**Kick-off: wrist-driven prosthetic left hand**

A university workshop fits children who have a working wrist and part of a palm, but no fingers. It wants a left hand that closes when the wearer bends the wrist and opens when the wrist straightens. Volunteers with benchtop machines and hand tools will build 50 a year, each scaled to its wearer. This project covers the reference size.

**Limb it must fit**
- Wrist 52 mm wide. Forearm 65 mm wide at 95 mm behind the wrist axis.
- Remaining palm 58 mm wide, ending 69 mm in front of the wrist axis.
- The wrist gives up to 3 N m and bends 40 degrees in comfort.

**What it must do**
- Hold 0.3 kg, both as a handle of 20 to 35 mm and as a small bottle of 60 mm, without the load turning in the hand.
- Pinch a card or pencil with at least 3 N.
- Complete its grip within the comfortable wrist movement.
- Reach 135 to 170 mm from wrist axis to open fingertips, to match the other hand.
- Weigh no more than 210 g.

**What it must survive**
- A 30 N knock on an open finger or thumb, from below or end-on, and 20 N from the side.
- Whatever holds it on the arm, drawn tight to 100 N.
- School, playground, and an afternoon in a car at 60 °C.

**Upkeep**
- A parent replaces and readjusts whatever wears out, with a screwdriver and scissors.
- Nothing hard may press on the skin at the wrist.

**Cost**
- At most €45 a hand in materials and bought parts, including each hand's share of any tooling in the first year. Volunteers' time is free.

Processes and suppliers are open. Please bring a layout, the load sums and an honest list of what still needs a trial on a wearer.

**Design reasoning**

**1. How much cord the wrist can pull**

The wrist is the only source of power, so I size everything from it. Cords cross the back of the wrist from the palm's crown to a guide 28.6 mm above the axis. Over 35 degrees (0.61 rad) they are drawn 17.6 mm, an average lever of 29 mm. At 3 N m that is 3000/29 = 103 N in all the cords together. The lever shrinks to 26 mm when closed, which gives 116 N, but by then at least two cords share it.

A lower crossing would be neater under a sleeve. With a 20 mm lever it draws only 0.61 × 20 = 12 mm, and the index needs about 14.5 mm to close. The high crown and guide stay.

**2. Five separate cords or a balance bar**

A balance bar would adapt better to odd shapes, but it shares the pull equally: 103/5 = 21 N for the thumb. With separate cords, a pinching index and thumb take most of the pull, I estimate some 40 N for the thumb, while the free fingers take little. The pinch decides it. Each cord is therefore sized for 100 N alone. Braided nylon of 1 mm and 400 N leaves a margin of 1.7 over 116 N even if a knot halves its strength.

**3. Two joints in a finger, and a fixed bend**

The limb ends 69 mm from the wrist axis. A 5 mm pad and 14 mm of end wall and knuckle block put the knuckles at 88 mm. A 23 mm link and a bent fingertip bring the reach to about 150 mm.

- The knuckle turns 85 degrees with the cord about 6 mm off its pivot, and the middle joint 60 degrees at 5 to 10 mm. Together they use about 17 mm of cord.
- A third joint of 36 degrees at 5 mm would add 3 mm and exceed the 17.6 mm available. The fingertip gets a fixed 36 degree bend instead.
- Finger pitch is 21 mm. A 15 mm finger with two 1.3 mm screw heads leaves 3.4 mm to its neighbour.

**4. Something firm for the thumb to press on**

A thumb that meets the fingertips must find targets that swing through a long arc. I let it close on the side of the index. The index knuckle stops at 60 degrees, so it stands still as an anvil while the other three go on. The thumb's hinge is skewed so that its flat, toothed end lands square on that side. The pinch shuts at 28 degrees of wrist, and the rest of the stroke tightens it. The price is that there is no pad-to-pad pinch.

**5. Stops that take the knocks**

A 30 N knock under the bend of an open fingertip acts 54 mm from the knuckle: 1.6 N m. A lug on the link meets a bridge on the palm with a lever of 9 mm, so the stop carries 180 N. On a face of 6 × 2.4 mm that is 12.5 MPa, and a fifth more if the knock lands at the very end. The face leans 15 degrees under the bridge, so the knock presses the lug's layers together. The thumb rests its heel on a ledge in its lug.

**6. Pivots that open with screwdrivers**

Aluminium binding posts with 5 mm barrels run directly in the plastic. At these speeds bearings would only add cost.

- Digit bores are 5.1 mm, so that index and thumb don't give way sideways in the pinch. Knuckle block and wrist have 5.3 mm.
- The 15 mm posts match the 15 mm forks, so the screw bottoms on its barrel and doesn't squeeze the fork, once its faces are filed to just under 15 mm.
- At the wrist, the cords' pull and the limb's push put an estimated 77 N on 1.6 × 5 mm in each arm: 10 MPa.
- The wrist posts' heads lie 0.4 mm below the arms' inner faces, under 2 mm of foam. Between the pads there are 54 mm for a 52 mm wrist.

**7. Keeping the gauntlet on the forearm**

The cords try to lift the gauntlet's rear end. One strap 37.5 mm behind the axis would need 3000/37.5 = 80 N. A second at 77.5 mm could hold the moment alone with 39 N, so the gauntlet reaches 100 mm behind the axis and has two 25 mm straps.

Its shell is 3 mm thick. A tight strap flexes it inward beside the stiff cord guide and tensioner block, so their feet have fillets of 4 and 12 mm.

The same pull flexes the side rails inward. A liner that ended with the shell would leave them bare, 3 mm behind its face. It therefore runs on down their inner faces and round under their lower edges, cut out only where the straps pass.

A strap sewn round its bar couldn't be replaced with screwdriver and scissors, so one end folds back round the bar and closes with hook and loop. Folded back, the tape would meet itself hooks on hooks; a patch of loops, sewn to the strap beforehand, lies between. Two legs of tape pull on each bar, so of 100 N the folded end carries about 50 N. On 25 × 40 mm that is 0.05 MPa, where new tape holds about 0.1 MPa in shear.

**8. Setting five cords to start together**

Knots can't be placed to a millimetre. Each tendon ends on a hexagonal pin that slides 4 mm in the gauntlet, drawn by a 2.9 mm screw at 1.3 mm a turn. Elastics of 1.5 mm run above the pivots and open the digits. They are tied at about 2 N, since more would only fight the wrist.

Friction is the cost of long cords. A finger's tendon turns through about 125 degrees (2.2 rad) between knuckle and pin. At friction 0.2 it delivers exp(−0.44) = 64% of its pull. Wider bends don't change that, but they press the cord less hard into the plastic: their radii are 7 mm in the palm's tunnels and 12 mm on the ramps behind the knuckles.

**9. Fifty hands, each another size**

A €5,000 mould for the palm alone would add €100 a hand in the first year, over twice the whole budget, and would fit one size. All rigid body parts are filament-printed. PLA softens near 60 °C, so they are ABS, which softens near 100 °C.

Printed ABS breaks near 35 MPa along its layers and 18 MPa across them, so the direction of printing matters:

- Palm: rim down.
- Links: solid, layers along their length.
- Fingertips and thumb tip: on their backs, teeth up.
- Gauntlet: standing on its rear edge, so that strap slots and pin sockets are upright. Its strap bars then work across the layers, and are 7.5 mm deep for that.
- Tensioner pins: solid, on a flat, layers along the pull.

Pivot bores are drilled after printing. Straps are cut from hook-and-loop tape, liners and pads from self-adhesive foam.

**Bought for each hand**
- Binding posts: six of 15 mm, two of 7 mm, two of 6 mm and one of 75 mm.
- Eight M4 binding screws and three M4 cheese head screws.
- Five 2.9 × 16 thread-forming screws.
- Two nylon and two steel washers.
- Nylon braid, sheathed elastic, tape and foam.
- Soft rubber covers for the five tips, still to be chosen.

**Putting it together**
1. Clear supports, drill the bores, file the forks' faces and clear the cord passages with wire.
2. Stick in the end pad. Fit the palm strap with its two crown posts and screws, then the liner that covers the posts' heads.
3. Join each tip to its link while the screw heads can be reached. All pivot threads take a locking compound that is safe for ABS.
4. Set the four fingers in the block, index next to the thumb, and push the 75 mm post through. Fit the thumb.
5. Load the gauntlet with pins, screws and liner, and fold the liner's tabs under the rails. Thread the straps, their patches of loops already sewn on, and hook one end of each back round its bar. Hinge it to the palm with a nylon washer on each side, and pad the arms.
6. Knot the elastics. Bring the gauntlet in line, tie the tendons to their pins and trim with the screws.

**Replacing a cord**

Tendon and elastic share a knot on the back of the fingertip. The tendon's other end is tied in front of the tensioner block. The fingers' elastics are knotted in pockets open at the palm's rim, the thumb's outside its lug. No pivot has to come apart.

**Check against the brief**
The model that follows still lacks the tips' soft covers named below; they hold up its release, since they answer a need of the brief.
- Limb fit: met. 54 mm between the wrist pads and 53 mm just behind them, 65 mm at the forearm, 59 mm at the narrowest lined part of the palm, pad face 69 mm from the axis.
- Grip within 40 degrees: to be tested. By geometry it closes at 35, but under load the cords stretch about 1 mm for 10 N, which takes more wrist.
- Reach: met, about 150 mm.
- Mass: to be tested by weighing a finished hand. The specified 186 g would meet the limit and leave 24 g for the tips' covers. It counts on a sparse filling that saves 27 g in palm, gauntlet and tips; printed solid, the hand would weigh about 213 g and miss the limit.
- Handle with 0.3 kg: to be tested. I estimate 3.5 N from each finger on a 22 mm bar.
- 60 mm bottle: missed. I expect it to turn about 30 degrees before it wedges between index and thumb. Hard ABS tips grip a smooth bottle poorly even with teeth, and softer ones would add a part. The pads of fingers and thumb need soft rubber covers all the same; whether these stop the turning has to be tried with a 0.3 kg bottle, and they add mass and cost. Still to be worked out are their thickness, which on index and thumb shuts the pinch earlier, and a way past the knots on the fingertips' backs.
- Pinch of 3 N: to be tested; estimate 4 to 5 N.
- Knocks: to be tested. The thumb's heel is the likeliest place to crack: 30 N at 56 mm from the pivot put about 200 N on it, 8 mm behind the pivot. Its stress has to be worked out before release, and so have the knocks from the side and end-on.
- Straps at 100 N: to be tested, at the feet of guide and block first. I still owe a stress sum for these feet and for the strap bars, before any hand goes out.
- School, playground and 60 °C: the ABS stays about 40 degrees below its softening point. How far it creeps in a hot afternoon, under the crown screws and the elastics' pull, is to be tested; so are the foam's adhesive, and sand in the open cord ways.
- No hard parts on the wrist: to be tested. Both arms are padded, and the liner covers the gauntlet's side rails down to and under their lower edges. Where it is cut out, only the strap's 1.5 mm of tape lies between bar and skin; a wearer has to try that with both straps tight.
- Upkeep: to be tested. Cords can be reached and reset with a screwdriver and scissors, and the forearm straps changed by hand, which a parent should try. The same goes for the palm strap, which comes off with its two crown screws once its liner is peeled away. The straps' folded ends carry about half of what new tape holds; their overlap is to be tested at 100 N, with worn tape too. Spare forearm straps need their patch of loops sewn on in the workshop.
- 50 a year, each scaled: not shown yet. No piece needs its own tool, but the benchtop machines must turn out about one hand a week, and the printing hours for that aren't counted. Other sizes need posts of other lengths, and bores kept to the 5 mm barrels.
- €45: not costed. Filament, bought parts and the tips' covers must be priced for one hand before the design is released. Printing without moulds, plain bores and stock fasteners serve it.

design.py (build123d, millimetres) builds the pieces and their assembly, and ends with product, the parts list, where each made piece names the folder of its shop programs. Its other words: bodies: what moves as one, the first standing still; joins: how the copies of a body hold; joints: a tree, each at 0 in the pose drawn; stops: copies that meet at the end of a range; couples: gears, screws, belts and cables; cables: drawn only; order: each copy with the way it comes from, and how far; show: about six seconds of the product at work; stands: false if it is held, hung or bolted down; in_place: wound, tied or threaded where it sits; yearly: how many are made in a year; spec: the ratings, loads, sizes and flows of such a product; tools: tool points with their payload. Part 1 of 2:

FILE: design.py
"""Wrist-driven prosthetic left hand, printed in ABS: bending the wrist draws five tendons that close the digits, elastics open them."""
from functools import cache
from math import copysign, cos, exp, radians, sin, tan

from build123d import *


# Skeleton. The hand's origin lies on the palm's rim under the knuckles; fingers point to -X, the thumb to +Y.
FINGER_PITCH = 21
FINGER_Y = [(k - 1.5) * FINGER_PITCH for k in range(4)]
AXIS_Z, WRIST_X = 7, 88
LINK_LENGTH, TIP_SHANK = 23, 31  # from pivot to pivot, and on to the fixed bend
THUMB_LINK_LENGTH, THUMB_SHANK = 28, 28.5
# The thumb's hinge is skewed: open, the thumb stands about 80 degrees off the fingers; closed, its end pad lies flat on the side of the index tip
THUMB_PIVOT, THUMB_SKEW, THUMB_ROLL = (56.5, 56, 13.5), 115, 28
THUMB_SEAT = Pos(THUMB_PIVOT) * Rot(Z=-THUMB_SKEW) * Rot(X=-THUMB_ROLL)
LINK_DROOP, TIP_DROOP, THUMB_DROOP = 10, 15, 45  # against the opening stops
GAUNTLET_HANG, GAUNTLET_SWING = 60, [-77, 134]  # off the arm it hangs; unstrung, it swings either way up to the palm
WRIST_STROKE = 35  # the pinch shuts at 28 degrees; the rest tightens it
# Up to the closing stops. Three fingers close on the palm strap; the index stops sooner, as the thumb's anvil
KNUCKLE_TRAVEL, INDEX_TRAVEL, THUMB_TRAVEL, TIP_TRAVEL = 85, 60, 40, 60
PINCH_TRAVEL = 31  # of the thumb's outer joint, until it meets the index

# Pivots: M4 binding posts with 5 mm barrels run directly in the plastic
BARREL_D, PIVOT_BORE, POST_THREAD = 5, 5.3, 4
DIGIT_BORE = 5.1  # close, so that index and thumb don't give way sideways in the pinch
HEAD_D, HEAD_H, SPOT_D = 9, 1.3, 10.4
SLIT_W, SLIT_DEPTH = 1, 0.9
CHEESE_D, CHEESE_H, CHEESE_EDGE, CHEESE_RECESS = 7, 2.6, 0.6, 4.4  # ISO 7048 M4
SCREW_LENGTH = 6
DIGIT_POST, WRIST_POST, KNUCKLE_POST, CROWN_POST = 15, 7, 75, 6
WASHER_D, WRIST_WASHER, CROWN_WASHER = 10, 1, 0.8
LEAD_IN = 0.4

# Cords
TENDON_D, ELASTIC_D, PASSAGE_D = 1, 1.5, 2.2
TENDON_Z, ELASTIC_Z = -3.1, 4.8  # from the line of a digit's pivots
CORD_GROOVE_W = 2.4  # the cords' open ways in the fingertips and on the thumb's lug
HUB_GROOVE_W, HUB_R = 2, 3.9  # their way round a pivot, between cheeks of 2 mm that bear a knock from the side
TURN_R, SWEEP_R, MOUTH_TURN = 3.5, 7, 60  # bends of the tunnels in the digits and in the palm
EYELET_D, EYELET_R = 2, 2  # the guide's bell-mouthed holes
KNOT_R, KNOT_H, KNOT_TURN, KNOT_TAIL = 1.7, 3, 810, (-3.5, 3.2, 2.4)
PIN_HITCH = [(-9, 0, 0), (-6, 0, 0), (-3.2, 0, 3.6), (-0.6, 0, 3.8), (0, 0, 2), (0, 0, -2), (-0.6, 0.6, -3.5), (-3.2, 1, -3.2),
             (-5, 1, 0), (-5.4, 0, 1.2), (-5.8, -1.1, 0), (-6.2, 0, -1.1), (-6.6, 1.1, 0), (-7, 0.4, 2.5)]  # from the pin's eye
SPARE_LOOP = [(-1.5, -1, 2), (-4, -2.5, 3), (-7, -2, 5), (-7.5, 0, 6), (-6, 2.5, 5.5), (-4, 3, 3.5)]  # the little finger's tendon end
THUMB_TAIL = [(-0.5, 1.5, 3.5), (-1, 4, 6)]  # the end of the thumb's elastic, from its knot

# Links
DIGIT_W, LINK_W, LINK_TOP, DIGIT_BOTTOM, LINK_EDGE = 15, 14, 7.5, -6.5, 2
TONGUE_W, SLOT_W = 6, 6.4
TONGUE_R, TONGUE_RISE, SLOT_R = 7, 0.5, 7.9
ROOT_R, FORK_R, NOSE_R, SWING_GAP = 6.5, 6.5, 7, 0.5
SHOULDER_BACK, BLOCK_START = 4.2, 5.5
SHOULDER_START = 5  # under the pivot the block starts nearer, so that its closing stop runs on to its underside
STOP_LEAN, STOP_FOOT_R = 15, 0.6  # the opening stop's face leans under the bridge, so that a knock presses its layers together
STOP_RAMP = [(-13, LINK_TOP - 1, 0), (-13, LINK_TOP, 0), (-10.5, LINK_TOP, 5), (-7.5, 10, 2.5)]  # the opening stop's blend with the link's back
TIP_MOUTH, FRONT_MOUTH, REAR_MOUTH, THUMB_MOUTH = 14, 9, 6, 14  # the ends of the tendon's tunnels, from the pivots
SHEAVE_AT, SHEAVE_R = (2.5, -1.5), 3.2  # it keeps a finger's tendon about 6 mm off the knuckle
FLANGE_R = 3  # the corner of the cheeks that keep the tendon on the sheave
HEEL_REACH, HEEL_Z = 9.5, -1.5  # the heel is the thumb's opening stop
HEEL = [(0, HEEL_Z), (HEEL_REACH, HEEL_Z), (HEEL_REACH, 1.5), (8.6, HUB_R), (5.5, ROOT_R), (0, ROOT_R)]

# Fingertips
TIP_TOP, TIP_BEND, BEND_FACET, TIP_CHAMFER, PAD_R = 7, 36, 2.4, 2.2, 3.8
TIP_ROWS = [(7, 14.6, 0, 12.8, 4.8), (15, 13.6, 0, 12.4, 4.6), (18, 12, 0.2, 10.6, 4.4), (20, 8, 1, 8, 3.2)]  # past the bend: width, back, pad, pad radius
FORK_END, CHANNEL_END, CHANNEL_W = 4.5, 14, 2.6
CHIN_FROM, CHIN_TOP = 2.8, -2  # the closing stop in the fork's slot
WELL_AT, WELL_D, WELL_DEPTH = 7.5, 3.4, 9.4
TOOTH_D, TOOTH_H, TOOTH_PITCH, TOOTH_ANGLES = 1.9, 0.6, 2, (0, 28, 56)
TOOTH_ROWS, THUMB_TOOTH_ROWS, SHANK_TOOTH_ROWS, SHANK_TEETH_FROM = 7, 3, 5, 5.5  # rows past the bend, and before it
SHANK_TEETH_Y = [(k - 1.5) * TOOTH_PITCH for k in range(4)]
THUMB_ROWS = [TIP_ROWS[0], (24, 12.6, 0, 12, 4.4)]
PINCH_AT, PINCH_LEAN, PINCH_TURN, PINCH_EDGE = (-17.2, 0, -6.6), 25, 22, 0.7  # the thumb's end pad, from the bend
PINCH_TEETH = (4, 6, 6, 6, 6, 4)  # in each row of that pad

# Palm
SKIN_ROWS = [  # x, half width, height, fullness, dip between the knuckle humps
    (-9, 37.5, 12, 7, 0), (0, 39.8, 15.5, 6.5, 0), (6, 40.3, 20.5, 5.8, 1.2), (12, 40.7, 26.5, 5.2, 3), (20, 41, 31, 4.7, 1.8),
    (31, 41, 35, 4.1, 0.5), (45, 40.2, 41, 3.5, 0), (59, 39.1, 46, 3.1, 0), (72, 38.4, 49.5, 2.6, 0), (85, 38.2, 50, 2.8, 0), (98, 38.2, 50, 3, 0)]
DIP_HALF = 17
STRAP_ROWS = [(22, 37.2, 25.3, 28), (60, 34, 40.6, 18)]  # x, half width, roof, half roof
ROOM_ROWS = [(14, 37, 14, 27.5), (19, 37.2, 22.7, 27.8), *STRAP_ROWS, (73, 34, 41.5, 15), (99, 34, 41.5, 15)]
ROOM_SLOPE, ROOM_R, SKIN_EDGE = 40, 8.5, 1
EAR_IN, EAR_OUT, EAR_TOP, EAR_R, EAR_BLEND = ROOM_ROWS[-1][1], 37.6, 15.5, 7, 4.5
ARCH_FOOT_X, ARCH_WAIST, ARCH_TOP = 73.5, (69.4, 35), (72.5, 55)
NOSE_SLOPE, EAR_SLOPE = 35, 30
KNUCKLE_SEATS = (-KNUCKLE_POST / 2, KNUCKLE_POST / 2)
BRIDGE_FRONT, BRIDGE_REAR, BRIDGE_W, BRIDGE_EDGE = (-4.7, 16.5), (4.3, 18.6), 9.6, 1
BRIDGE_UNDER = AXIS_Z + ROOT_R + SWING_GAP
GROOVE_DEPTH, GROOVE_END = 3.8, 58.5
INNER_GROOVE = [(7, 11, 4.8), (12, 11, 4.8), (19, 10.4, 4.6), (31, 8.2, 3.5), (45, 6.2, 3.1), (GROOVE_END, 4.3, 3)]  # x, y, width
OUTER_GROOVE = [(7, 31.6, 5.6), (12, 31, 5.2), (19, 27.6, 3.2), (31, 22.5, 3.2), (45, 17.7, 3.1), (GROOVE_END, 12.3, 3)]
VENT = [(10.7, 20.8, 6.6), (20, 18.2, 5.8), (31, 14.8, 5), (40, 13, 4), (48.5, 11.3, 3)]
RAMP = [(10, -2, 0), (10, 9, 0), (14.2, 22.6, 12), (27, 30, 0)]  # the tendons' open way up from the knuckles into the grooves
SLOT_END = 10.6
VENT_FLOOR = 16.5  # below it the socket's end wall is unbroken
VENT_LIP, CROWN_TOP = 23.5, 48.75  # these two edges end in lands two beads wide
CROWN_TURN, CROWN_EXIT, CROWN_Y = (66.8, 45.7), (71.5, 43.4), (3.6, 9.6)  # the tunnels bend down toward the guide
ANCHOR_X, ANCHOR_Y, ANCHOR_D = 6.2, (18.7, 23.8), 2.8
ELASTIC_RISE = [(-4, 12.2), (4.4, 14.8)]  # x, z of an elastic's groove in the underside of its bridge
SADDLE_FROM, SADDLE_Z, SADDLE_R = 2, 20, 2.6  # its rounded way over to the anchor hole
POCKET_X, POCKET_W, POCKET_H, END_WALL = 4.4, 10.6, 15, 3
SPARE_HOLE_X, SPARE_HOLE_FLOOR, CENTRE_HOLE_X, CENTRE_HOLE_D = 0.5, 11.5, 32.5, 5.2
WINDOW = [(20, 9, 0.5), (48, 9, 0.5), (39.5, 14.5, 0), (27, 14.5, 0)]
THUMB_WINDOW = [WINDOW[0], (35, 9, 0.5), (33, 14.5, 0), WINDOW[-1]]  # it ends in front of the lug
WINDOW_BEVEL_Y, WINDOW_BEVEL_TURN = 41.9, 3.5
CROWN_SCREW_AT, CROWN_WALL = (48.8, 24.8), 5.6
LUG_W, LUG_R, LUG_EDGE = DIGIT_W, 7.5, 2
LUG_OUTLINE = [(0, -LUG_R, 0), (28, -LUG_R, 0), (28, 12, 0), (8, 12, 3), (7.2, LUG_R, 2), (0, LUG_R, 0)]  # from the thumb's pivot
LOBE_SEAT = Pos(57.5, 44.5) * Rot(Z=-THUMB_SKEW)  # two upright lobes on the lug's root anchor the thumb's elastic
LOBE_OUTLINE = [(-2, 19, 6), (9, 8, 0), (15, 8, 0), (15, 24.5, 0), (-4, 35, 4)]
LOBE_W, LOBE_EYE = 5.4, (1.5, 28)
LOBE_WEB = [(0, 21, 0), (14, 21, 0), (14, 25, 0), (0, 25, 0)]  # the floor between them
LUG_TUNNEL = [(4, 0, -8.6), (19.5, 0, -4.4)]  # the thumb's tendon runs free under the lug, 10 to 13 mm off the pivot
LUG_FAN = [(4, -8.6), (12, -9.5), (18.6, -3.4), (15, -5.5)]  # the slot in which it swings there
ARCH_TUNNEL = [(54, 36.3, 30), (61, 29.2, 38.6), (66, 22.5, 41.4), (72, 21, 39.4)]  # it rises between the lobes, lies in a groove and dives under the crown
ARCH_SLOT_W, ARCH_SLOT_LENGTH, ARCH_SLOT_OUT = 2, 6, (0, 3, 4)  # the groove stays open until its roof is 1 mm thick

# Gauntlet, from the wrist axis
CUFF_FRONT = 13
CUFF_REAR = 100
CUFF_HALF, CUFF_APEX = (32.5, 39), (29, 32.7)  # lined, it takes a wrist 52 mm wide, 1 mm clear of each hinge pad, and a forearm of 66 mm
CUFF_SLOPE, CUFF_CROWN_R, CUFF_SHOULDER_R, CUFF_WALL = 22, 38, 17, 3
ARM_T, ARM_PLAY, ARM_END, HEAD_SINK = 3.8, 0.2, 15, 1.8  # the posts' heads lie 0.4 under the arms' inner faces
ARM_OUT = EAR_IN - WRIST_WASHER - ARM_PLAY
ARM_IN = ARM_OUT - ARM_T
WRIST_POST_Y = (ARM_IN + HEAD_SINK + EAR_OUT - WRIST_POST) / 2  # each head stands 0.1 off its seat
CUFF_FOOT, RAIL_PROUD, RAIL_TOP, RAIL_R = 2.5, 1.8, 7.5, 1.6
STRAP_SLOT, BAR_TOP, BAR_BOTTOM = 3, -2.5, -10  # the bar under a slot bears 100 N of strap pull across the layers
RAIL_ROWS = [(10, -1), (20, BAR_BOTTOM), (CUFF_REAR - 4, BAR_BOTTOM), (CUFF_REAR, -7)]  # x, lower edge
RIDGE_ROWS = [(50, -0.5), (51, 1.4), (53, 1.4), (57, -0.5)]  # x, height over the shell
LIP_ROWS, LIP_TOP = [(CUFF_REAR - 9, -0.5), (CUFF_REAR - 3, 2.4), (CUFF_REAR, 2.4)], 25  # level tops run the lips out into the crown
GUIDE_LENGTH, GUIDE_W, GUIDE_TOP, GUIDE_PITCH, GUIDE_Z = 8.6, 28.5, 31.8, 4.8, 28.6
BLOCK_FRONT, BLOCK_REAR, BLOCK_W, BLOCK_TOP, BLOCK_FLOOR, BLOCK_R = 72, 90, 35.5, 38.2, 2.5, 4
GUIDE_FOOT_R, BLOCK_FOOT_R = 4, 12  # a tight strap flexes the shell beside these two
PIN_PITCH, PIN_Z, PIN_W, PIN_H, PIN_FLAT, PIN_PLAY = 6.4, 33, 5, 6.6, 4, 0.2
PIN_LENGTH, PIN_EYE, PIN_TRAVEL, PIN_BORE_DEPTH = 21, 2.6, 4, 16
TENSION_D, TENSION_PITCH, TENSION_LENGTH = 2.9, 1.305, 16  # thread-forming screw for plastics
TENSION_HEAD_D, TENSION_HEAD_H, TENSION_PILOT, TENSION_CLEAR = 5.5, 2.4, 2.3, 3.2
PIN_Y = [(k - 2) * PIN_PITCH for k in range(5)]
GUIDE_Y = [(k - 2) * GUIDE_PITCH for k in range(5)]
PIN_REAR = BLOCK_REAR - BLOCK_FLOOR - PIN_TRAVEL

# Straps and liners
TAPE_T, FOAM_T, WRIST_PAD_T, WRIST_PAD_R = 1.5, 3, 2, 7.5
STRAP_W, STRAP_AT, STRAP_PLAY = 25, (25, 65), 0.5
STRAP_DEPTH, STRAP_SLOPE, STRAP_NECK, STRAP_END = -30, 52, 7, 6
STRAP_RADII, NECK_R, LAP_GAP = (3, RAIL_R, RAIL_R, 5, 10), 6, 0.1
PALM_STRAP_DEPTH, PALM_STRAP_LAP, PALM_STRAP_R = -5, 30, 11
END_PAD_T, END_PAD_R, END_PAD_FLAP = 5, 10, 8.5  # thickness, outer radius of its bend, and length up the slope
END_PAD = [(35, SKIN_EDGE), (35, 6), (29, 11), (24, 11)]  # y, z round one side up to the flap
CUFF_LINER = [(ARM_END, -5.5), (20, BAR_BOTTOM), (CUFF_REAR - 4, BAR_BOTTOM), (CUFF_REAR - 2, -8.5)]  # x, the rails' lower edge there


def between(a, b, share):
    return a + (b - a) * share


def across(x):
    """The plane square to the limb at x, drawn in (y, z)."""
    return Plane.YZ.offset(x)


def outline(corners, plane):
    """A polygon of corners (u, v, radius) on a plane."""
    with BuildSketch(plane) as sketch:
        Polygon(*[corner[:2] for corner in corners], align=None)
        for u, v, radius in corners:
            if radius:
                fillet(sketch.vertices().sort_by_distance((u, v, 0))[0], radius)
    return sketch.sketch


def both_sides(half):
    """Corners of the +Y side, followed by their mirror images."""
    return half + [(-y, z, radius) for y, z, radius in reversed(half) if y]


def beside(path, gap):
    """The path of corners that runs gap to the left of another."""
    ways = [(Vector(b[:2]) - Vector(a[:2])).normalized() for a, b in zip(path, path[1:])]
    corners = []
    for (u, v, radius), a, b in zip(path, ways[:1] + ways, ways + ways[-1:]):
        mitre = (a + b) * (gap / (1 + a.dot(b)))
        corners.append((u - mitre.Y, v + mitre.X, radius and radius - (gap if a.cross(b).Z > 0 else -gap)))
    return corners


def layer(stations, thickness):
    """A tape or pad bent along stations (x, path), lying to the left of the paths."""
    edges = []
    for x, path in stations:
        with BuildLine(across(x)) as edge:
            FilletPolyline(*[corner[:2] for corner in path], radius=[corner[2] for corner in path[1:-1]])
        edges.append(edge.wire())
    face = Shell.make_loft(edges, ruled=True)
    x, path = stations[0]
    start, left = Vector(x, *path[0][:2]), Vector(x, *beside(path, thickness)[0][:2])
    side = face.faces().sort_by_distance(start)[0].normal_at(start).dot(left - start)
    with BuildPart() as tape:
        add(Solid.thicken(face, copysign(thickness, side)))
    return tape.part


def way_through(points, radius):
    with BuildLine() as way:
        if len(points) > 2:
            FilletPolyline(*points, radius=radius)
        else:
            Line(*points)
    return way.wire()


def passage(*points, d=PASSAGE_D, radius=TURN_R):
    """A cord's tunnel through points, with rounded turns."""
    with BuildPart() as tunnel:
        with BuildSketch(Plane(points[0], z_dir=Vector(points[1]) - Vector(points[0]))):
            Circle(d / 2)
        sweep(path=way_through(points, radius))
    return tunnel.part


def tunnel_mouth(x, way):
    """A digit's tendon tunnel curves down where it opens toward way * X, so that its floor ends in a round."""
    return [(x + way * TURN_R / tan(radians(MOUTH_TURN)), 0, TENDON_Z - TURN_R), (x, 0, TENDON_Z)]


def eyelet(length):
    """A cord's hole along X, with a bell mouth at each end."""
    r, flare = EYELET_D / 2, EYELET_R * (1 - cos(radians(45)))
    with BuildPart() as hole:
        revolve(outline([(0, 0, 0), (length, 0, 0), (length, r + flare + 0.1, 0), (length - flare - 0.1, r, EYELET_R),
                         (flare + 0.1, r, EYELET_R), (0, r + flare + 0.1, 0)], Plane.XY), Axis.X)
    return hole.part


def pivot_bore(x, z, y0, y1, d=PIVOT_BORE):
    """A running bore for a binding post, with a lead-in at both mouths."""
    r, mouth = d / 2, d / 2 + 2 * LEAD_IN
    with BuildPart() as bore:
        with BuildSketch():
            Polygon((0, y0 - LEAD_IN), (mouth, y0 - LEAD_IN), (r, y0 + LEAD_IN), (r, y1 - LEAD_IN), (mouth, y1 + LEAD_IN), (0, y1 + LEAD_IN), align=None)
        revolve(axis=Axis.Y)
    return Pos(x, 0, z) * bore.part


def drooped(points, angle):
    """Points (x, z) about a pivot, as seen from a piece that droops by angle."""
    return [tuple(Vector(point).rotate(Axis.Z, -angle))[:2] for point in points]


def link(length, nose_r, closed, rear_mouth, heel, inserts=()):
    """A digit's first link: a block between two tongues. Turned down by closed, its shoulders lie flat on the underside of the knuckle.
    Origin on the rear pivot; inserts are outlines that fill the rear tongue's groove."""
    height, middle = LINK_TOP - DIGIT_BOTTOM, (LINK_TOP + DIGIT_BOTTOM) / 2
    with BuildPart() as part:
        with BuildSketch(across(-SHOULDER_START)):
            with Locations((0, middle)):
                RectangleRounded(LINK_W, height, LINK_EDGE)
        extrude(amount=SHOULDER_START + SHOULDER_BACK - length)
        # Hollows in which the knuckle and the fork swing
        with BuildSketch(Plane.XZ):
            Circle(nose_r + SWING_GAP)
            Rectangle(2 * BLOCK_START, height, align=(Align.CENTER, Align.MIN))
            Polygon(*drooped([(0, 0), (0, -nose_r), (height, -nose_r), (height, 0)], closed), align=None)
            with Locations((-length, 0)):
                Circle(FORK_R + SWING_GAP)
                Rectangle(2 * (FORK_R + SWING_GAP), height, align=(Align.CENTER, Align.MAX))
        extrude(amount=DIGIT_W, both=True, mode=Mode.SUBTRACT)
        # Front tongue, and rear tongue with its heel
        with BuildSketch(Plane.XZ):
            with Locations((-length, TONGUE_RISE)):
                Circle(TONGUE_R)
            Polygon((-length, DIGIT_BOTTOM), (0, DIGIT_BOTTOM), (0, 0), (-BLOCK_START, LINK_TOP), (-length, LINK_TOP), align=None)
            Circle(ROOT_R)
            add(heel)
        extrude(amount=TONGUE_W / 2, both=True)
        # Open grooves run right round both hubs, so that the cords are free at every angle
        with BuildSketch(Plane.XZ):
            front, roof = FRONT_MOUTH - length, TENDON_Z + TENDON_D / 2
            Polygon((-length - SLOT_R, -height), (front, -height), (front, roof), (HUB_R / 2 - length, -HUB_R), (-length, -HUB_R),
                    (-length, ELASTIC_Z), (-length - SLOT_R, ELASTIC_Z), align=None)
            Polygon((-rear_mouth, roof), (-rear_mouth, -height), (height, -height), (height, height), (-BLOCK_START, height),
                    (-BLOCK_START, HUB_R), (0, HUB_R), (0, -HUB_R), (-HUB_R / 2, -HUB_R), align=None)
            with Locations((0, 0), (-length, 0)):
                Circle(HUB_R, mode=Mode.SUBTRACT)
        extrude(amount=HUB_GROOVE_W / 2, both=True, mode=Mode.SUBTRACT)
        for insert in inserts:
            extrude(Plane.XZ * insert, TONGUE_W / 2, both=True)
        add(passage(*tunnel_mouth(-rear_mouth, 1), *tunnel_mouth(front, -1)[::-1]), mode=Mode.SUBTRACT)
        add(passage((HUB_R, 0, ELASTIC_Z), (-length - SLOT_R, 0, ELASTIC_Z)), mode=Mode.SUBTRACT)
        for x in (0, -length):
            add(pivot_bore(x, 0, -TONGUE_W / 2, TONGUE_W / 2, DIGIT_BORE), mode=Mode.SUBTRACT)
    return part.part


def stop_face():
    """Foot and top (x, z) of the face on which an open finger meets its bridge, from the knuckle."""
    x, z = BRIDGE_FRONT[0], BRIDGE_FRONT[1] - AXIS_Z - 0.2
    return (x + (z - ROOT_R) * tan(radians(STOP_LEAN)), ROOT_R), (x, z)


def knuckle_link(travel):
    """Open, the lug on its back meets the front of the bridge; closed, its shoulders lie on the palm's rim, away from both cords.
    The tendon pulls on the sheave in the heel."""
    root, crest, foot, top = drooped([(BRIDGE_FRONT[0], 0), (0, ROOT_R), *stop_face()], LINK_DROOP)
    with BuildSketch() as heel:
        add(outline([(0, 0, 0), (0, DIGIT_BOTTOM, 0), (ROOT_R, DIGIT_BOTTOM, FLANGE_R), (ROOT_R, 0, 0)], Plane.XY))
        add(outline([(*root, 0), (0, 0, 0), (*crest, 0), (*foot, STOP_FOOT_R), (*top, 0)], Plane.XY))
    with BuildSketch() as sheave, Locations(SHEAVE_AT):
        Circle(SHEAVE_R)
    with BuildSketch() as stop:
        add(outline([*[(*corner, 0) for corner in (root, foot, top)], *STOP_RAMP[::-1]], Plane.XY))
    return link(LINK_LENGTH, NOSE_R, LINK_DROOP + travel, REAR_MOUTH, heel.sketch, [sheave.sketch, stop.sketch])


def make_finger_link():
    return knuckle_link(KNUCKLE_TRAVEL)


def make_index_link():
    """Its longer shoulders stop it in front of the thumb."""
    return knuckle_link(INDEX_TRAVEL)


def make_thumb_link():
    """Open, its heel rests on the ledge in the lug; closed, its shoulders lie on the lug's underside."""
    with BuildSketch() as heel:
        Polygon(*drooped(HEEL, THUMB_DROOP), align=None)
    with BuildSketch() as web:
        Circle(ROOT_R)
        with Locations((0, HEEL_Z)):
            Rectangle(DIGIT_W, DIGIT_W, align=(Align.CENTER, Align.MIN), mode=Mode.SUBTRACT)
        Polygon(*drooped([*HEEL[:4], (0, HUB_R)], THUMB_DROOP), align=None)
    return link(THUMB_LINK_LENGTH, LUG_R, THUMB_DROOP + THUMB_TRAVEL, THUMB_MOUTH, heel.sketch, [web.sketch])


def tip_section(plane, width, back, pad, pad_r):
    """A fingertip's section, measured down from its back: chamfered above, round below."""
    half = width / 2
    return outline(both_sides([(half, -pad, pad_r), (half, -back - TIP_CHAMFER, 1), (half - TIP_CHAMFER, -back, 1)]), plane)


def tip_bend(shank):
    """The frame on a fingertip's back at its bend; the end lies toward -X."""
    return Pos(-shank, 0, TIP_TOP) * Rot(0, -TIP_BEND, 0)


def well(shank, depth):
    """A point on the axis of the hole in which both cords are knotted."""
    return (tip_bend(shank) * Pos(-WELL_AT, 0, -depth)).position


def tooth_seats(shank, rows):
    """Rows of places round the pad, and on along the underside of the shank."""
    for row in range(rows):
        at = TIP_ROWS[0][0] + (row - 0.5) * TOOTH_PITCH
        a, b = next((a, b) for a, b in zip(TIP_ROWS, TIP_ROWS[1:]) if at <= b[0])
        _, width, _, pad, r = (between(u, v, (at - a[0]) / (b[0] - a[0])) for u, v in zip(a, b))
        yield tip_bend(shank) * Pos(-at, 0, -pad) * Rot(180, 0, 0)
        for side in (-1, 1):
            for angle in TOOTH_ANGLES:
                yield tip_bend(shank) * Pos(-at, side * (width / 2 - r), r - pad) * Rot(180 + side * angle, 0, 0) * Pos(Z=r)
    for row in range(SHANK_TOOTH_ROWS):
        for y in SHANK_TEETH_Y:
            yield Pos(SHANK_TEETH_FROM + row * TOOTH_PITCH - shank, y, DIGIT_BOTTOM) * Rot(180, 0, 0)


def tip(shank, rows, tooth_rows):
    """A digit's outer link: a forked bar with a fixed bend and a toothed pad. Origin on its pivot."""
    height, bend = TIP_TOP - DIGIT_BOTTOM, tip_bend(shank)
    lean = radians(TIP_BEND / 2)
    drop = BEND_FACET / 2 * tan(lean)
    mitre = Plane(bend * Rot(0, TIP_BEND / 2, 0) * Plane.YZ.location)
    end = [(Plane(bend * across(-at).location), *sizes) for at, *sizes in rows]
    horn = drooped([(SHOULDER_BACK, 0), (SHOULDER_BACK, height)], TIP_DROOP)
    with BuildPart() as part:
        loft([tip_section(Plane(Pos(SLOT_R, 0, TIP_TOP) * Plane.YZ.location), DIGIT_W, 0, height, PAD_R),
              *[tip_section(mitre.offset(way * BEND_FACET / 2), DIGIT_W, drop, drop + height / cos(lean), PAD_R) for way in (1, -1)],
              *[tip_section(*row) for row in end]], ruled=True)
        # Round end of the fork, with the horns that stop on the link's shoulders
        with BuildSketch(Plane.XZ):
            Polygon((1, -height), (height, -height), (height, height), horn[1], horn[0], (1, 0), align=None)
            Circle(FORK_R, mode=Mode.SUBTRACT)
        extrude(amount=DIGIT_W, both=True, mode=Mode.SUBTRACT)
        # Fork slot
        with BuildSketch(Plane.XZ):
            Circle(SLOT_R)
            Rectangle(2 * SLOT_R, height, align=(Align.CENTER, Align.MAX))
            with Locations((-FORK_END, 0)):
                Rectangle(height, height, align=(Align.MIN, Align.MIN))
        extrude(amount=SLOT_W / 2, both=True, mode=Mode.SUBTRACT)
        # Closing stop: a chin on each side of the tendon meets the underside of the link's tongue
        near, far = map(Vector, drooped([(CHIN_FROM, DIGIT_BOTTOM), (SLOT_R, DIGIT_BOTTOM)], TIP_DROOP + TIP_TRAVEL))
        foot = between(near, far, (DIGIT_BOTTOM - near.Y) / (far.Y - near.Y))
        with BuildSketch(*[Plane.XZ.offset(side * (SLOT_W + CORD_GROOVE_W) / 4) for side in (-1, 1)]):
            Polygon((-SLOT_R, CHIN_TOP), (-SLOT_R, DIGIT_BOTTOM), foot, near, align=None)
        extrude(amount=(SLOT_W - CORD_GROOVE_W) / 4, both=True)
        # Both cords' channels and tunnels, and the knot well. The tendon's lever grows to 10 mm as the joint bends, so the tip hooks round its load
        with Locations((0, 0, TENDON_Z)):
            Box(TIP_MOUTH, CORD_GROOVE_W, height, align=(Align.MAX, Align.CENTER, Align.MAX), mode=Mode.SUBTRACT)
        with Locations((0, 0, ELASTIC_Z - CHANNEL_W / 2 - 0.2)):
            Box(CHANNEL_END, CHANNEL_W, height, align=(Align.MAX, Align.CENTER, Align.MIN), mode=Mode.SUBTRACT)
        add(passage(well(shank, -1), well(shank, WELL_DEPTH), d=WELL_D), mode=Mode.SUBTRACT)
        add(passage((1 - CHANNEL_END, 0, ELASTIC_Z), well(shank, WELL_DEPTH / 3)), mode=Mode.SUBTRACT)
        add(passage(*tunnel_mouth(-TIP_MOUTH, 1), well(shank, WELL_DEPTH - PASSAGE_D)), mode=Mode.SUBTRACT)
        # Grip teeth, half sunk in the pad
        with Locations(*tooth_seats(shank, tooth_rows)):
            Cone(TOOTH_D / 2, TOOTH_D / 5, 2 * TOOTH_H)
        add(pivot_bore(0, 0, -DIGIT_W / 2, DIGIT_W / 2, DIGIT_BORE), mode=Mode.SUBTRACT)
    return part.part


def make_fingertip():
    return tip(TIP_SHANK, TIP_ROWS, TOOTH_ROWS)


def make_thumb_tip():
    """Its end is a flat, toothed pad, slanted to lie square on the side of the index."""
    pad = tip_bend(THUMB_SHANK) * Pos(PINCH_AT) * Rot(Y=-90 - PINCH_LEAN) * Rot(X=-PINCH_TURN)
    with BuildPart() as part:
        add(tip(THUMB_SHANK, THUMB_ROWS, THUMB_TOOTH_ROWS))
        split(bisect_by=Plane(pad), keep=Keep.BOTTOM)
        chamfer(part.faces().sort_by_distance(pad.position)[0].edges(), PINCH_EDGE)
        for row, count in enumerate(PINCH_TEETH):
            with Locations(pad * Pos(X=(row - (len(PINCH_TEETH) - 1) / 2) * TOOTH_PITCH)), GridLocations(0, TOOTH_PITCH, 1, count):
                Cone(TOOTH_D / 2, TOOTH_D / 5, 2 * TOOTH_H)
    return part.part


@cache
def palm_skin():
    """The palm's outer form: arches that grow higher and rounder toward the wrist."""
    with BuildPart() as skin:
        for x, half, height, fullness, dip in SKIN_ROWS:
            points = []
            for angle in range(0, 181, 9):
                c, s = cos(radians(angle)), sin(radians(angle))
                r = (abs(c) ** fullness + abs(s) ** fullness) ** (-1 / fullness)
                points.append((half * r * c, (height + 1) * r * s - 1 - dip * s * exp(-(half * r * c / DIP_HALF) ** 2)))
            with BuildSketch(across(x)):
                with BuildLine():
                    Spline(*points)
                    Line(points[-1], points[0])
                make_face()
        loft()
    return skin.part


def skin_z(x, y):
    return max(point.Z for point, _ in palm_skin().find_intersection_points(Axis((x, y, 0), (0, 0, 1))))


def room_arch(half, roof, half_roof):
    """The corners of the palm's inside: wall to shoulder, shoulder to roof."""
    return both_sides([(half, roof - (half - half_roof) * tan(radians(ROOM_SLOPE)), ROOM_R), (half_roof, roof, ROOM_R)])


def crown_seat(side):
    """The frame of a crown screw on the inside of the shoulder, Z outward."""
    (x0, _, z0, y0), (x1, _, z1, y1) = STRAP_ROWS
    (x, y), fall = CROWN_SCREW_AT, tan(radians(ROOM_SLOPE))
    rise = (z1 - z0 + fall * (y1 - y0)) / (x1 - x0)
    return Plane((x, side * y, z0 + rise * (x - x0) - fall * (y - y0)), z_dir=(-rise, side * fall, 1)).location


def fan_strip(rows, side, floor=-2):
    """The plan of a groove or vent through rows (x, y, width)."""
    edges = [[(x, side * y + way * width / 2) for x, y, width in rows] for way in (-1, 1)]
    with BuildSketch(Plane.XY.offset(floor)) as strip:
        with BuildLine():
            for edge in edges:
                Spline(*edge)
            for k in (0, -1):
                Line(edges[0][k], edges[1][k])
        make_face()
    return strip.sketch


def groove_point(x, y, above):
    return Vector(x, y, skin_z(x, y) - GROOVE_DEPTH + above)


def crown_tunnel(side, outer):
    """A finger's tendon from the end of its groove, under the crown and out of the arch."""
    y = (OUTER_GROOVE if outer else INNER_GROOVE)[-1][1]
    return [groove_point(GROOVE_END, side * y, PASSAGE_D / 2 + 0.2),
            *[Vector(x, side * between(y, CROWN_Y[outer], (x - GROOVE_END) / (CROWN_EXIT[0] - GROOVE_END)), z) for x, z in (CROWN_TURN, CROWN_EXIT)]]


def anchor_way(y):
    """The elastic of the finger at y: along the middle of the bridge, up behind it, and over a saddle into its anchor hole."""
    hole = copysign(ANCHOR_Y[abs(y) > FINGER_PITCH], y)
    return [*[(x, y, z) for x, z in ELASTIC_RISE], (ANCHOR_X, y + copysign(SADDLE_FROM, hole - y), SADDLE_Z),
            (ANCHOR_X, hole, SADDLE_Z), (ANCHOR_X, hole, POCKET_H)]


def thumb_anchor_way():
    """The thumb's elastic: from the hub up between the lobes, and out through the front one."""
    x, z = LOBE_EYE
    return [(THUMB_SEAT * Pos(Z=ROOT_R)).position, *[(LOBE_SEAT * Pos(x, y, z)).position for y in (0, -CORD_GROOVE_W / 2 - LOBE_W - LEAD_IN)]]


def thumb_tunnel():
    return [*[(THUMB_SEAT * Pos(point)).position for point in LUG_TUNNEL], *ARCH_TUNNEL]


@cache
def make_palm():
    """The shell over the wearer's palm, with knuckle block, thumb lug and wrist ears."""
    high = ARCH_TOP[1]
    over_ramp = outline([*RAMP, (RAMP[-1][0], high, 0), (BRIDGE_REAR[0], high, 0), (BRIDGE_REAR[0], RAMP[0][1], 0)], Plane.XY)
    with BuildPart() as floor:
        add(palm_skin().moved(Pos(Z=-GROOVE_DEPTH)))
        extrude(Plane.XZ * over_ramp, high, both=True, mode=Mode.SUBTRACT)
    with BuildPart() as grooves:
        for side in (-1, 1):
            for rows in (INNER_GROOVE, OUTER_GROOVE):
                extrude(fan_strip(rows, side), high, dir=(0, 0, 1))
        add(floor.part, mode=Mode.SUBTRACT)
    with BuildPart() as bridge:
        with BuildSketch(Plane.XZ):
            Polygon((BRIDGE_FRONT[0], AXIS_Z), (BRIDGE_REAR[0], AXIS_Z), BRIDGE_REAR, BRIDGE_FRONT, align=None)
        extrude(amount=BRIDGE_W / 2, both=True)
        fillet(bridge.faces().sort_by(Axis.Z)[-1].edges().filter_by(Plane.XZ), BRIDGE_EDGE)
    with BuildPart() as lug:
        with BuildSketch(Plane.XZ):
            add(outline(LUG_OUTLINE, Plane.XY))
            Circle(LUG_R)
        extrude(amount=LUG_W / 2, both=True)
        fillet([e for e in lug.edges() if abs(e.center().Y) > 1 and e.center().X < LUG_OUTLINE[2][0] - 1], LUG_EDGE)
    with BuildPart() as lobe:
        extrude(outline(LOBE_OUTLINE, Plane.XZ), LOBE_W / 2, both=True)
        fillet([e for e in lobe.edges().filter_by(Plane.XZ) if e.center().X < LOBE_OUTLINE[1][0]], LUG_EDGE)
    with BuildPart() as palm:
        add(palm_skin())
        # Side view: knuckle nose, rim, wrist ears and the edge of the arch
        nose = Vector(0, AXIS_Z) + Vector(0, NOSE_R).rotate(Axis.Z, NOSE_SLOPE)
        ear = Vector(WRIST_X, AXIS_Z) + Vector(0, EAR_R).rotate(Axis.Z, -EAR_SLOPE)
        with BuildSketch(Plane.XZ):
            with BuildLine():
                ThreePointArc(nose, (-NOSE_R, AXIS_Z), (0, 0))
                Line((0, 0), (WRIST_X, 0))
                ThreePointArc((WRIST_X, 0), (WRIST_X + EAR_R, AXIS_Z), ear)
                Polyline(ear, (WRIST_X - 2, EAR_TOP), (ARCH_FOOT_X, EAR_TOP))
                ThreePointArc((ARCH_FOOT_X, EAR_TOP), ARCH_WAIST, ARCH_TOP)
                Polyline(ARCH_TOP, (0, high), (0, BRIDGE_FRONT[1] - 0.5), nose)
            make_face()
        extrude(amount=high, both=True, mode=Mode.INTERSECT)
        # Side windows, the blend along the top of each ear, and the thumb's lug
        for side, window in ((-1, WINDOW), (1, THUMB_WINDOW)):
            bevel = Plane(Pos(Y=side * WINDOW_BEVEL_Y) * Rot(Z=-side * WINDOW_BEVEL_TURN) * Plane.XZ.location)
            mouth = beside([window[-1], *window, window[0]], -3)[1:-1]
            loft([outline(window, bevel.offset(8 * side)), outline(window, bevel), outline(mouth, bevel.offset(-3 * side))], ruled=True, mode=Mode.SUBTRACT)
            with BuildSketch(across(ARCH_FOOT_X)):
                with Locations((side * (EAR_IN + EAR_BLEND), EAR_TOP)):
                    Rectangle(2 * EAR_BLEND, 2 * EAR_BLEND)
                with Locations((side * EAR_IN, EAR_TOP - EAR_BLEND + 0.2)):
                    Circle(EAR_BLEND, mode=Mode.SUBTRACT)
            extrude(amount=WRIST_X + EAR_R - ARCH_FOOT_X, mode=Mode.SUBTRACT)
        add(lug.part.moved(THUMB_SEAT))
        for side in (-1, 1):
            add(lobe.part.moved(LOBE_SEAT * Pos(Y=side * (LOBE_W + CORD_GROOVE_W) / 2)))
        extrude(outline(LOBE_WEB, Plane(LOBE_SEAT * Plane.XZ.location)), CORD_GROOVE_W, both=True)
        # Room for the wearer's palm, with the rim's inner edge broken
        loft([outline([(half + 2 * SKIN_EDGE, -SKIN_EDGE, 0), (half, SKIN_EDGE, 0), *room_arch(half, *roof),
                       (-half, SKIN_EDGE, 0), (-half - 2 * SKIN_EDGE, -SKIN_EDGE, 0)], across(x))
              for x, half, *roof in ROOM_ROWS], ruled=True, mode=Mode.SUBTRACT)
        end_x, end_half, *_ = ROOM_ROWS[0]
        with BuildSketch(Plane.XZ), Locations((end_x, 0)):
            RegularPolygon(SKIN_EDGE, 4)
        extrude(amount=end_half, both=True, mode=Mode.SUBTRACT)
        # Tendon grooves and vents
        add(grooves.part, mode=Mode.SUBTRACT)
        for side in (-1, 1):
            extrude(fan_strip(VENT, side, VENT_FLOOR), high, dir=(0, 0, 1), mode=Mode.SUBTRACT)
        # Lands on the vents' front lips and on the top of the arch
        lip_x, lip_y, lip_w = VENT[0]
        with Locations(*[(lip_x, side * lip_y, VENT_LIP) for side in (-1, 1)]):
            Box(2 * SKIN_EDGE, lip_w, high, align=(Align.MAX, Align.CENTER, Align.MIN), mode=Mode.SUBTRACT)
        split(bisect_by=Plane.XY.offset(CROWN_TOP), keep=Keep.BOTTOM)
        # Four knuckles: a bridge with its stop face, the tongue's slot under it, and the tendon's way up behind it
        with Locations(*[(0, y, 0) for y in FINGER_Y]):
            add(bridge.part)
        with BuildSketch(*[Plane.XZ.offset(-y) for y in FINGER_Y]):
            Rectangle(2 * SLOT_R, 2 * BRIDGE_UNDER)
            with Locations((0, AXIS_Z)):
                Polygon((BRIDGE_FRONT[0], ROOT_R), *stop_face(), align=None)
            add(over_ramp)
            Rectangle(2 * SLOT_END, 2 * high, mode=Mode.INTERSECT)
        extrude(amount=SLOT_W / 2, both=True, mode=Mode.SUBTRACT)
        # Tendon tunnels under the crown
        for side in (-1, 1):
            for outer in (False, True):
                mouth, turn, out = crown_tunnel(side, outer)
                add(passage(between(mouth, turn, -0.08), turn, out, radius=SWEEP_R), mode=Mode.SUBTRACT)
        # Rounded ways and anchor holes of the elastics; pockets between the knuckles, open below only, lighten the block and take the knots
        for y in FINGER_Y:
            add(passage(*anchor_way(y), radius=SADDLE_R), mode=Mode.SUBTRACT)
        with Locations(*[(ANCHOR_X, side * y, 0) for side in (-1, 1) for y in ANCHOR_Y]):
            Hole(ANCHOR_D / 2)
        with Locations(*[(POCKET_X, k * FINGER_PITCH, 0) for k in (-1, 0, 1)]):
            Box(end_x - END_WALL - POCKET_X, POCKET_W, POCKET_H, align=(Align.MIN, Align.CENTER, Align.MIN), mode=Mode.SUBTRACT)
        with Locations((SPARE_HOLE_X, 0, SPARE_HOLE_FLOOR)):
            Cylinder(ANCHOR_D / 2, high, align=(Align.CENTER, Align.CENTER, Align.MIN), mode=Mode.SUBTRACT)
        with Locations((CENTRE_HOLE_X, 0, 0)):
            Hole(CENTRE_HOLE_D / 2)
        # Thumb fork, with the ledge on which the link's heel stops, and its cord ways
        thumb = Plane(THUMB_SEAT * Plane.XZ.location)
        with BuildSketch(thumb):
            with Locations((ROOT_R + SWING_GAP, 0)):
                Rectangle(2 * SLOT_R, 2 * THUMB_PIVOT[2], align=(Align.MAX, Align.CENTER))
            Polygon((0, HEEL_Z), (HEEL_REACH + 1, HEEL_Z), (HEEL_REACH + 1, HEEL_REACH / 2), (0, 1.5 * HEEL_REACH), align=None)
        extrude(amount=SLOT_W / 2, both=True, mode=Mode.SUBTRACT)
        with BuildSketch(thumb):
            Polygon(*LUG_FAN, align=None)
        extrude(amount=CORD_GROOVE_W / 2, both=True, mode=Mode.SUBTRACT)
        add(passage(*thumb_anchor_way()), mode=Mode.SUBTRACT)
        add(passage(*thumb_tunnel(), radius=SWEEP_R), mode=Mode.SUBTRACT)
        run = Vector(ARCH_TUNNEL[2]) - Vector(ARCH_TUNNEL[1])
        with BuildSketch(Plane(ARCH_TUNNEL[1], x_dir=run, z_dir=run.cross(Vector(ARCH_SLOT_OUT)).cross(run))):
            SlotCenterPoint((ARCH_SLOT_LENGTH / 2, 0), (0, 0), ARCH_SLOT_W)
        extrude(amount=CROWN_WALL, mode=Mode.SUBTRACT)
        add(pivot_bore(0, 0, -LUG_W / 2, LUG_W / 2, DIGIT_BORE).moved(THUMB_SEAT), mode=Mode.SUBTRACT)
        # Knuckle and wrist bores with their head seats
        for x, y, d in ((0, KNUCKLE_SEATS[0], CHEESE_D + 0.6), (0, KNUCKLE_SEATS[1], SPOT_D), (WRIST_X, -EAR_OUT, SPOT_D), (WRIST_X, EAR_OUT, SPOT_D)):
            with BuildSketch(Plane((x, y, AXIS_Z), z_dir=(0, y, 0))):
                Circle(d / 2)
            extrude(amount=SPOT_D, mode=Mode.SUBTRACT)
        for x, ends in ((0, KNUCKLE_SEATS), (WRIST_X, (-EAR_OUT, -EAR_IN)), (WRIST_X, (EAR_IN, EAR_OUT))):
            add(pivot_bore(x, AXIS_Z, *ends), mode=Mode.SUBTRACT)
        # Crown screws
        with Locations(*[crown_seat(side) * Pos(Z=CROWN_WALL + 3) for side in (-1, 1)]):
            CounterBoreHole(PIVOT_BORE / 2, SPOT_D / 2, 3, CROWN_WALL + 5)
    return palm.part


def cuff_size(sizes, x):
    return between(*sizes, (x - CUFF_FRONT) / (CUFF_REAR - CUFF_FRONT))


def cuff_arch(x, foot=CUFF_FOOT):
    """The gauntlet's outside at x, from one side over the crown to the other."""
    half, apex = cuff_size(CUFF_HALF, x), cuff_size(CUFF_APEX, x)
    return both_sides([(half, foot, 0), (half, apex - half * tan(radians(CUFF_SLOPE)), CUFF_SHOULDER_R), (0, apex, CUFF_CROWN_R)])


def cuff_bead(rows):
    """A rib over the gauntlet from rail to rail."""
    with BuildPart() as bead:
        loft([outline(beside(cuff_arch(x, 2 * RAIL_R), -height), across(x)) for x, height in rows], ruled=True)
    return bead.part


def rail_sides(x):
    half = cuff_size(CUFF_HALF, x)
    return half - CUFF_WALL, half + RAIL_PROUD


def rail_section(x, side, bottom):
    inner, outer = rail_sides(x)
    return outline([(side * y, z, RAIL_R) for y, z in ((inner, bottom), (outer, bottom), (outer, RAIL_TOP), (inner, RAIL_TOP))], across(x))


def pin_corners(play):
    """A tall hexagon, which can't turn in its socket."""
    y, flat, peak = PIN_W / 2 + play, (PIN_FLAT + play) / 2, PIN_H / 2 + play
    return [(y, -flat), (y, flat), (0, peak), (-y, flat), (-y, -flat), (0, -peak)]

@cache
def make_gauntlet():
    """The tapered half shell on the forearm. Origin on the wrist axis."""
    with BuildPart() as lips:
        add(cuff_bead(LIP_ROWS))
        split(bisect_by=Plane.XY.offset(LIP_TOP), keep=Keep.BOTTOM)
    with BuildPart() as cuff:
        loft([outline(cuff_arch(x), across(x)) for x in (CUFF_FRONT, CUFF_REAR)], ruled=True)
        # Stiffening ridge, rear lips, cord guide and tensioner block
        add(cuff_bead(RIDGE_ROWS))
        add(lips.part)
        for x, length, width, top, foot_r in ((CUFF_FRONT, GUIDE_LENGTH, GUIDE_W, GUIDE_TOP, GUIDE_FOOT_R),
                                              (BLOCK_FRONT, BLOCK_REAR - BLOCK_FRONT, BLOCK_W, BLOCK_TOP, BLOCK_FOOT_R)):
            extrude(outline(both_sides([(width / 2, RAIL_TOP, 0), (width / 2, top, BLOCK_R)]), across(x)), length, dir=(1, 0, 0))
            fillet(cuff.edges(Select.NEW).filter_by(Plane.XZ), foot_r)
        # Room for the forearm, with the inner edge broken at both ends
        mouth = CUFF_WALL - 2 * SKIN_EDGE
        walls = [(CUFF_FRONT - SKIN_EDGE, mouth), (CUFF_FRONT + SKIN_EDGE, CUFF_WALL), (CUFF_REAR - SKIN_EDGE, CUFF_WALL), (CUFF_REAR + SKIN_EDGE, mouth)]
        loft([outline(beside(cuff_arch(x, BAR_BOTTOM), wall), across(x)) for x, wall in walls], ruled=True, mode=Mode.SUBTRACT)
        for side in (-1, 1):
            # Side rail with two round-ended, round-edged strap slots
            with BuildPart() as rail:
                loft([rail_section(x, side, bottom) for x, bottom in RAIL_ROWS], ruled=True)
                with BuildSketch(Plane.XZ), Locations(*[(at + STRAP_W / 2, BAR_TOP + STRAP_SLOT / 2) for at in STRAP_AT]):
                    SlotCenterToCenter(STRAP_W + 2 * STRAP_PLAY, STRAP_SLOT)
                extrude(amount=CUFF_REAR, both=True, mode=Mode.SUBTRACT)
                fillet(rail.edges(Select.LAST).filter_by(Axis.Y, reverse=True), RAIL_R)
            # Hinge arm, rounded toward the skin, with the sunk seat of the post's head
            inside = Plane.XZ.offset(-side * ARM_IN)
            with BuildPart() as arm:
                with BuildSketch(inside):
                    Circle(EAR_R)
                    Polygon((0, -EAR_R), (ARM_END, -EAR_R), (ARM_END, EAR_R), (0, EAR_R), align=None)
                extrude(amount=ARM_T, dir=(0, side, 0))
                fillet(arm.faces().sort_by(Axis((0, 0, 0), (0, side, 0)))[0].edges(), SKIN_EDGE)
            with BuildSketch(inside):
                Circle(HEAD_D / 2 + LEAD_IN)
            extrude(amount=HEAD_SINK, both=True, mode=Mode.SUBTRACT)
            add(pivot_bore(0, 0, *sorted((side * (ARM_OUT + 2 * LEAD_IN), side * (ARM_IN + HEAD_SINK)))), mode=Mode.SUBTRACT)
        with Locations(*[(CUFF_FRONT, y, GUIDE_Z) for y in GUIDE_Y]):
            add(eyelet(GUIDE_LENGTH), mode=Mode.SUBTRACT)
        # Hexagon sockets of the pins, and the screw holes in their floors
        with BuildSketch(across(BLOCK_FRONT)):
            with Locations(*[(y, PIN_Z) for y in PIN_Y]):
                Polygon(*pin_corners(PIN_PLAY), align=None)
        extrude(amount=BLOCK_REAR - BLOCK_FLOOR - BLOCK_FRONT, mode=Mode.SUBTRACT)
        with BuildSketch(across(BLOCK_REAR)):
            with Locations(*[(y, PIN_Z) for y in PIN_Y]):
                Circle(TENSION_CLEAR / 2)
        extrude(amount=-BLOCK_FLOOR, mode=Mode.SUBTRACT)
    return cuff.part


def make_tensioner_pin():
    """A hexagon bar with the screw's pilot hole behind and the tendon's eye in front. Origin on its rear face."""
    with BuildPart() as pin:
        with BuildSketch(Plane.YZ):
            Polygon(*pin_corners(0), align=None)
        extrude(amount=-PIN_LENGTH)
        chamfer(pin.edges().filter_by(Plane.YZ), LEAD_IN)
        with BuildSketch(Plane.YZ):
            Circle(TENSION_PILOT / 2)
        extrude(amount=-PIN_BORE_DEPTH, mode=Mode.SUBTRACT)
        with Locations((PIN_EYE - PIN_LENGTH, 0, 0)):
            Hole(TENDON_D)
    return pin.part


def forearm_strap_stations(at):
    """Loop side to the skin: under the forearm, out through both slots and back round the bars. One end is folded onto a patch of loops, and
    so shows its own loops; the free end is drawn tight and laid over it with its hooks."""
    stations, way = [], Vector(-cos(radians(STRAP_SLOPE)), -sin(radians(STRAP_SLOPE)))
    for x in (at, at + STRAP_W):
        inner, outer = rail_sides(x)
        knee = Vector(inner, BAR_BOTTOM - 1)
        neck, floor = knee + way * STRAP_NECK, knee + way * ((STRAP_DEPTH - knee.Y) / way.Y)
        corners = [Vector(outer, knee.Y - 1), Vector(outer, BAR_TOP), Vector(inner, BAR_TOP), knee, floor]
        sling = both_sides([(corner.X, corner.Y, radius) for corner, radius in zip(corners, STRAP_RADII)])
        under = both_sides([(neck.X, neck.Y, NECK_R), (floor.X, floor.Y, STRAP_RADII[-1])])
        folded = [(floor.X - STRAP_END, STRAP_DEPTH - TAPE_T - LAP_GAP, 0), *beside(under, TAPE_T + LAP_GAP)[2:]]
        free = beside(under, 2 * (TAPE_T + LAP_GAP))
        free[-1] = (free[-1][0] - way.X * STRAP_END, free[-1][1] + way.Y * STRAP_END, 0)
        stations.append((x, [*folded, *sling[::-1], *free]))
    return stations


def strap_patch_stations(at):
    """On the strap's hooks, under its folded end."""
    return [(x, beside(path[:3], -TAPE_T - LAP_GAP)) for x, path in forearm_strap_stations(at)]


def palm_strap_stations():
    """Over the inside of the crown and down both walls; its ends lap under the wearer's palm."""
    upper, lower, r = PALM_STRAP_DEPTH, PALM_STRAP_DEPTH - TAPE_T - LAP_GAP, PALM_STRAP_R
    return [(x, [(-PALM_STRAP_LAP / 2, lower, 0), (half, lower, r), *room_arch(half, *roof), (-half, upper, r), (PALM_STRAP_LAP / 2, upper, 0)])
            for x, half, *roof in STRAP_ROWS]


def palm_liner_stations():
    return [(x, beside([(half, AXIS_Z, 0), *room_arch(half, *roof), (-half, AXIS_Z, 0)], TAPE_T)) for x, half, *roof in STRAP_ROWS]


def gauntlet_liner_stations():
    """Over the inside of the shell, down both rails and round under their lower edges."""
    stations = []
    for x, bottom in CUFF_LINER:
        inner, outer = rail_sides(x)
        stations.append((x, [(outer - RAIL_R, bottom, 0), (inner, bottom, RAIL_R), *beside(cuff_arch(x, bottom), CUFF_WALL)[1:-1],
                             (-inner, bottom, RAIL_R), (RAIL_R - outer, bottom, 0)]))
    return stations


def make_front_strap():
    return layer(forearm_strap_stations(STRAP_AT[0]), TAPE_T)


def make_rear_strap():
    return layer(forearm_strap_stations(STRAP_AT[1]), TAPE_T)


def make_front_patch():
    return layer(strap_patch_stations(STRAP_AT[0]), TAPE_T)


def make_rear_patch():
    return layer(strap_patch_stations(STRAP_AT[1]), TAPE_T)


def make_palm_strap():
    with BuildPart() as strap:
        add(layer(palm_strap_stations(), TAPE_T))
        with Locations(crown_seat(-1), crown_seat(1)):
            Hole(PIVOT_BORE / 2, 2 * TAPE_T)
    return strap.part


def make_palm_liner():
    """It also pads the heads of the crown posts."""
    return layer(palm_liner_stations(), FOAM_T)


def end_pad_path():
    """Up the socket's end wall and on along the slope above it, in (x, z)."""
    foot, top = (Vector(x, roof) for x, _, roof, _ in ROOM_ROWS[:2])
    end = foot + (top - foot).normalized() * END_PAD_FLAP
    return [(foot.X, END_PAD[0][1], 0), (foot.X, foot.Y, END_PAD_R), (end.X, end.Y, 0)]


def make_end_pad():
    """Foam on the socket's end wall, against which a push on the fingers drives the limb."""
    path = end_pad_path()
    with BuildPart() as pad:
        extrude(outline(both_sides([(y, z, 0) for y, z in END_PAD]), across(path[0][0])), END_PAD_T, dir=(1, 0, 0))
        extrude(outline([*beside(path, -END_PAD_T), *path[::-1]], Plane.XZ), END_PAD[-1][0], both=True)
    return pad.part


def make_gauntlet_liner():
    """It also pads the side rails, and is cut out where the straps pass."""
    with BuildPart() as liner:
        loft([outline([*path, *beside(path, FOAM_T)[::-1]], across(x)) for x, path in gauntlet_liner_stations()], ruled=True)
        with Locations(*[(at + STRAP_W / 2, 0, BAR_TOP + STRAP_SLOT) for at in STRAP_AT]):
            Box(STRAP_W + 2 * STRAP_PLAY, 2 * CUFF_REAR, CUFF_REAR, align=(Align.CENTER, Align.CENTER, Align.MAX), mode=Mode.SUBTRACT)
    return liner.part


def make_wrist_pad():
    """Foam over a hinge arm and the head of its post. Origin on the wrist axis."""
    with BuildPart() as pad:
        with BuildSketch():
            Circle(WRIST_PAD_R)
            Rectangle(ARM_END, 2 * WRIST_PAD_R, align=(Align.MIN, Align.CENTER))
        extrude(amount=WRIST_PAD_T)
    return pad.part


def binding_head():
    """Slotted on screw and post alike: one blade holds while another turns."""
    with BuildPart() as head:
        with BuildSketch(Plane.XZ):
            with BuildLine():
                Polyline((0, HEAD_H), (0, 0), (HEAD_D / 2, 0), (HEAD_D / 2, HEAD_H / 2))
                TangentArc((0, HEAD_H), (HEAD_D / 2, HEAD_H / 2), tangent=(1, 0))
            make_face()
        revolve(axis=Axis.Z)
        with Locations((0, 0, HEAD_H)):
            Box(SLIT_W, HEAD_D + 1, 2 * SLIT_DEPTH, mode=Mode.SUBTRACT)
    return head.part


def stem(d, length, point=0.2):
    with BuildPart() as rod:
        Cylinder(d / 2, length, align=(Align.CENTER, Align.CENTER, Align.MAX))
        chamfer(rod.edges().sort_by(Axis.Z)[0], point)
    return rod.part


def cross_recess(top, span):
    with BuildPart() as recess:
        for plane in (Plane.XZ, Plane.YZ):
            with BuildSketch(plane):
                Polygon((-span / 2, top), (-span / 8, top - span / 2), (span / 8, top - span / 2), (span / 2, top), align=None)
            extrude(amount=span / 9, both=True)
    return recess.part


def thread_depth(post):
    return min(post - 0.5, SCREW_LENGTH + 2)


def make_post(length):
    """The barrel half of a binding screw."""
    with BuildPart() as post:
        add(binding_head())
        add(stem(BARREL_D, length))
        with Locations((0, 0, -length)):
            Hole(POST_THREAD / 2, thread_depth(length))
    return post.part


def make_binding_screw():
    with BuildPart() as screw:
        add(binding_head())
        add(stem(POST_THREAD, SCREW_LENGTH))
    return screw.part


def make_cheese_screw():
    with BuildPart() as screw:
        Cylinder(CHEESE_D / 2, CHEESE_H, align=(Align.CENTER, Align.CENTER, Align.MIN))
        fillet(screw.edges().sort_by(Axis.Z)[-1], CHEESE_EDGE)
        add(stem(POST_THREAD, SCREW_LENGTH))
        add(cross_recess(CHEESE_H, CHEESE_RECESS), mode=Mode.SUBTRACT)
    return screw.part


def make_tensioner_screw():
    with BuildPart() as screw:
        Cylinder(TENSION_HEAD_D / 2, TENSION_HEAD_H, align=(Align.CENTER, Align.CENTER, Align.MIN))
        fillet(screw.edges().sort_by(Axis.Z)[-1], TENSION_HEAD_H / 2)
        add(stem(TENSION_D, TENSION_LENGTH, 1))
        add(cross_recess(TENSION_HEAD_H, TENSION_D), mode=Mode.SUBTRACT)
    return screw.part


def make_washer(bore, thickness):
    with BuildPart() as washer:
        Cylinder(WASHER_D / 2, thickness, align=(Align.CENTER, Align.CENTER, Align.MIN))
        Hole(bore / 2)
    return washer.part


# Frames of the links. Digits 1 to 4 are the fingers from the little one on, 5 is the thumb.
RIM_HEIGHT = (STRAP_AT[1] + STRAP_W) * sin(radians(GAUNTLET_HANG)) + (3 * TAPE_T + 2 * LAP_GAP - STRAP_DEPTH) * cos(radians(GAUNTLET_HANG)) - AXIS_Z
HAND = Pos(Z=RIM_HEIGHT)
WRIST = HAND * Pos(WRIST_X, 0, AXIS_Z)
CUFF = WRIST * Rot(0, GAUNTLET_HANG, 0)
DIGITS = ["little", "ring", "middle", "index", "thumb"]
BASES = [HAND * Pos(0, y, AXIS_Z) for y in FINGER_Y] + [HAND * THUMB_SEAT]
LENGTHS, SHANKS = [LINK_LENGTH] * 4 + [THUMB_LINK_LENGTH], [TIP_SHANK] * 4 + [THUMB_SHANK]
TRAVELS = [KNUCKLE_TRAVEL] * 3 + [INDEX_TRAVEL, THUMB_TRAVEL]
LINKS = [base * Rot(0, -droop, 0) for base, droop in zip(BASES, [LINK_DROOP] * 4 + [THUMB_DROOP])]
TIPS = [frame * Pos(X=-length) * Rot(0, -TIP_DROOP, 0) for frame, length in zip(LINKS, LENGTHS)]


def facing(y, way):
    """A fastener on a pivot's axis whose head bears at y and looks toward way * Y."""
    return Pos(Y=y) * Rot(-90 * way, 0, 0)
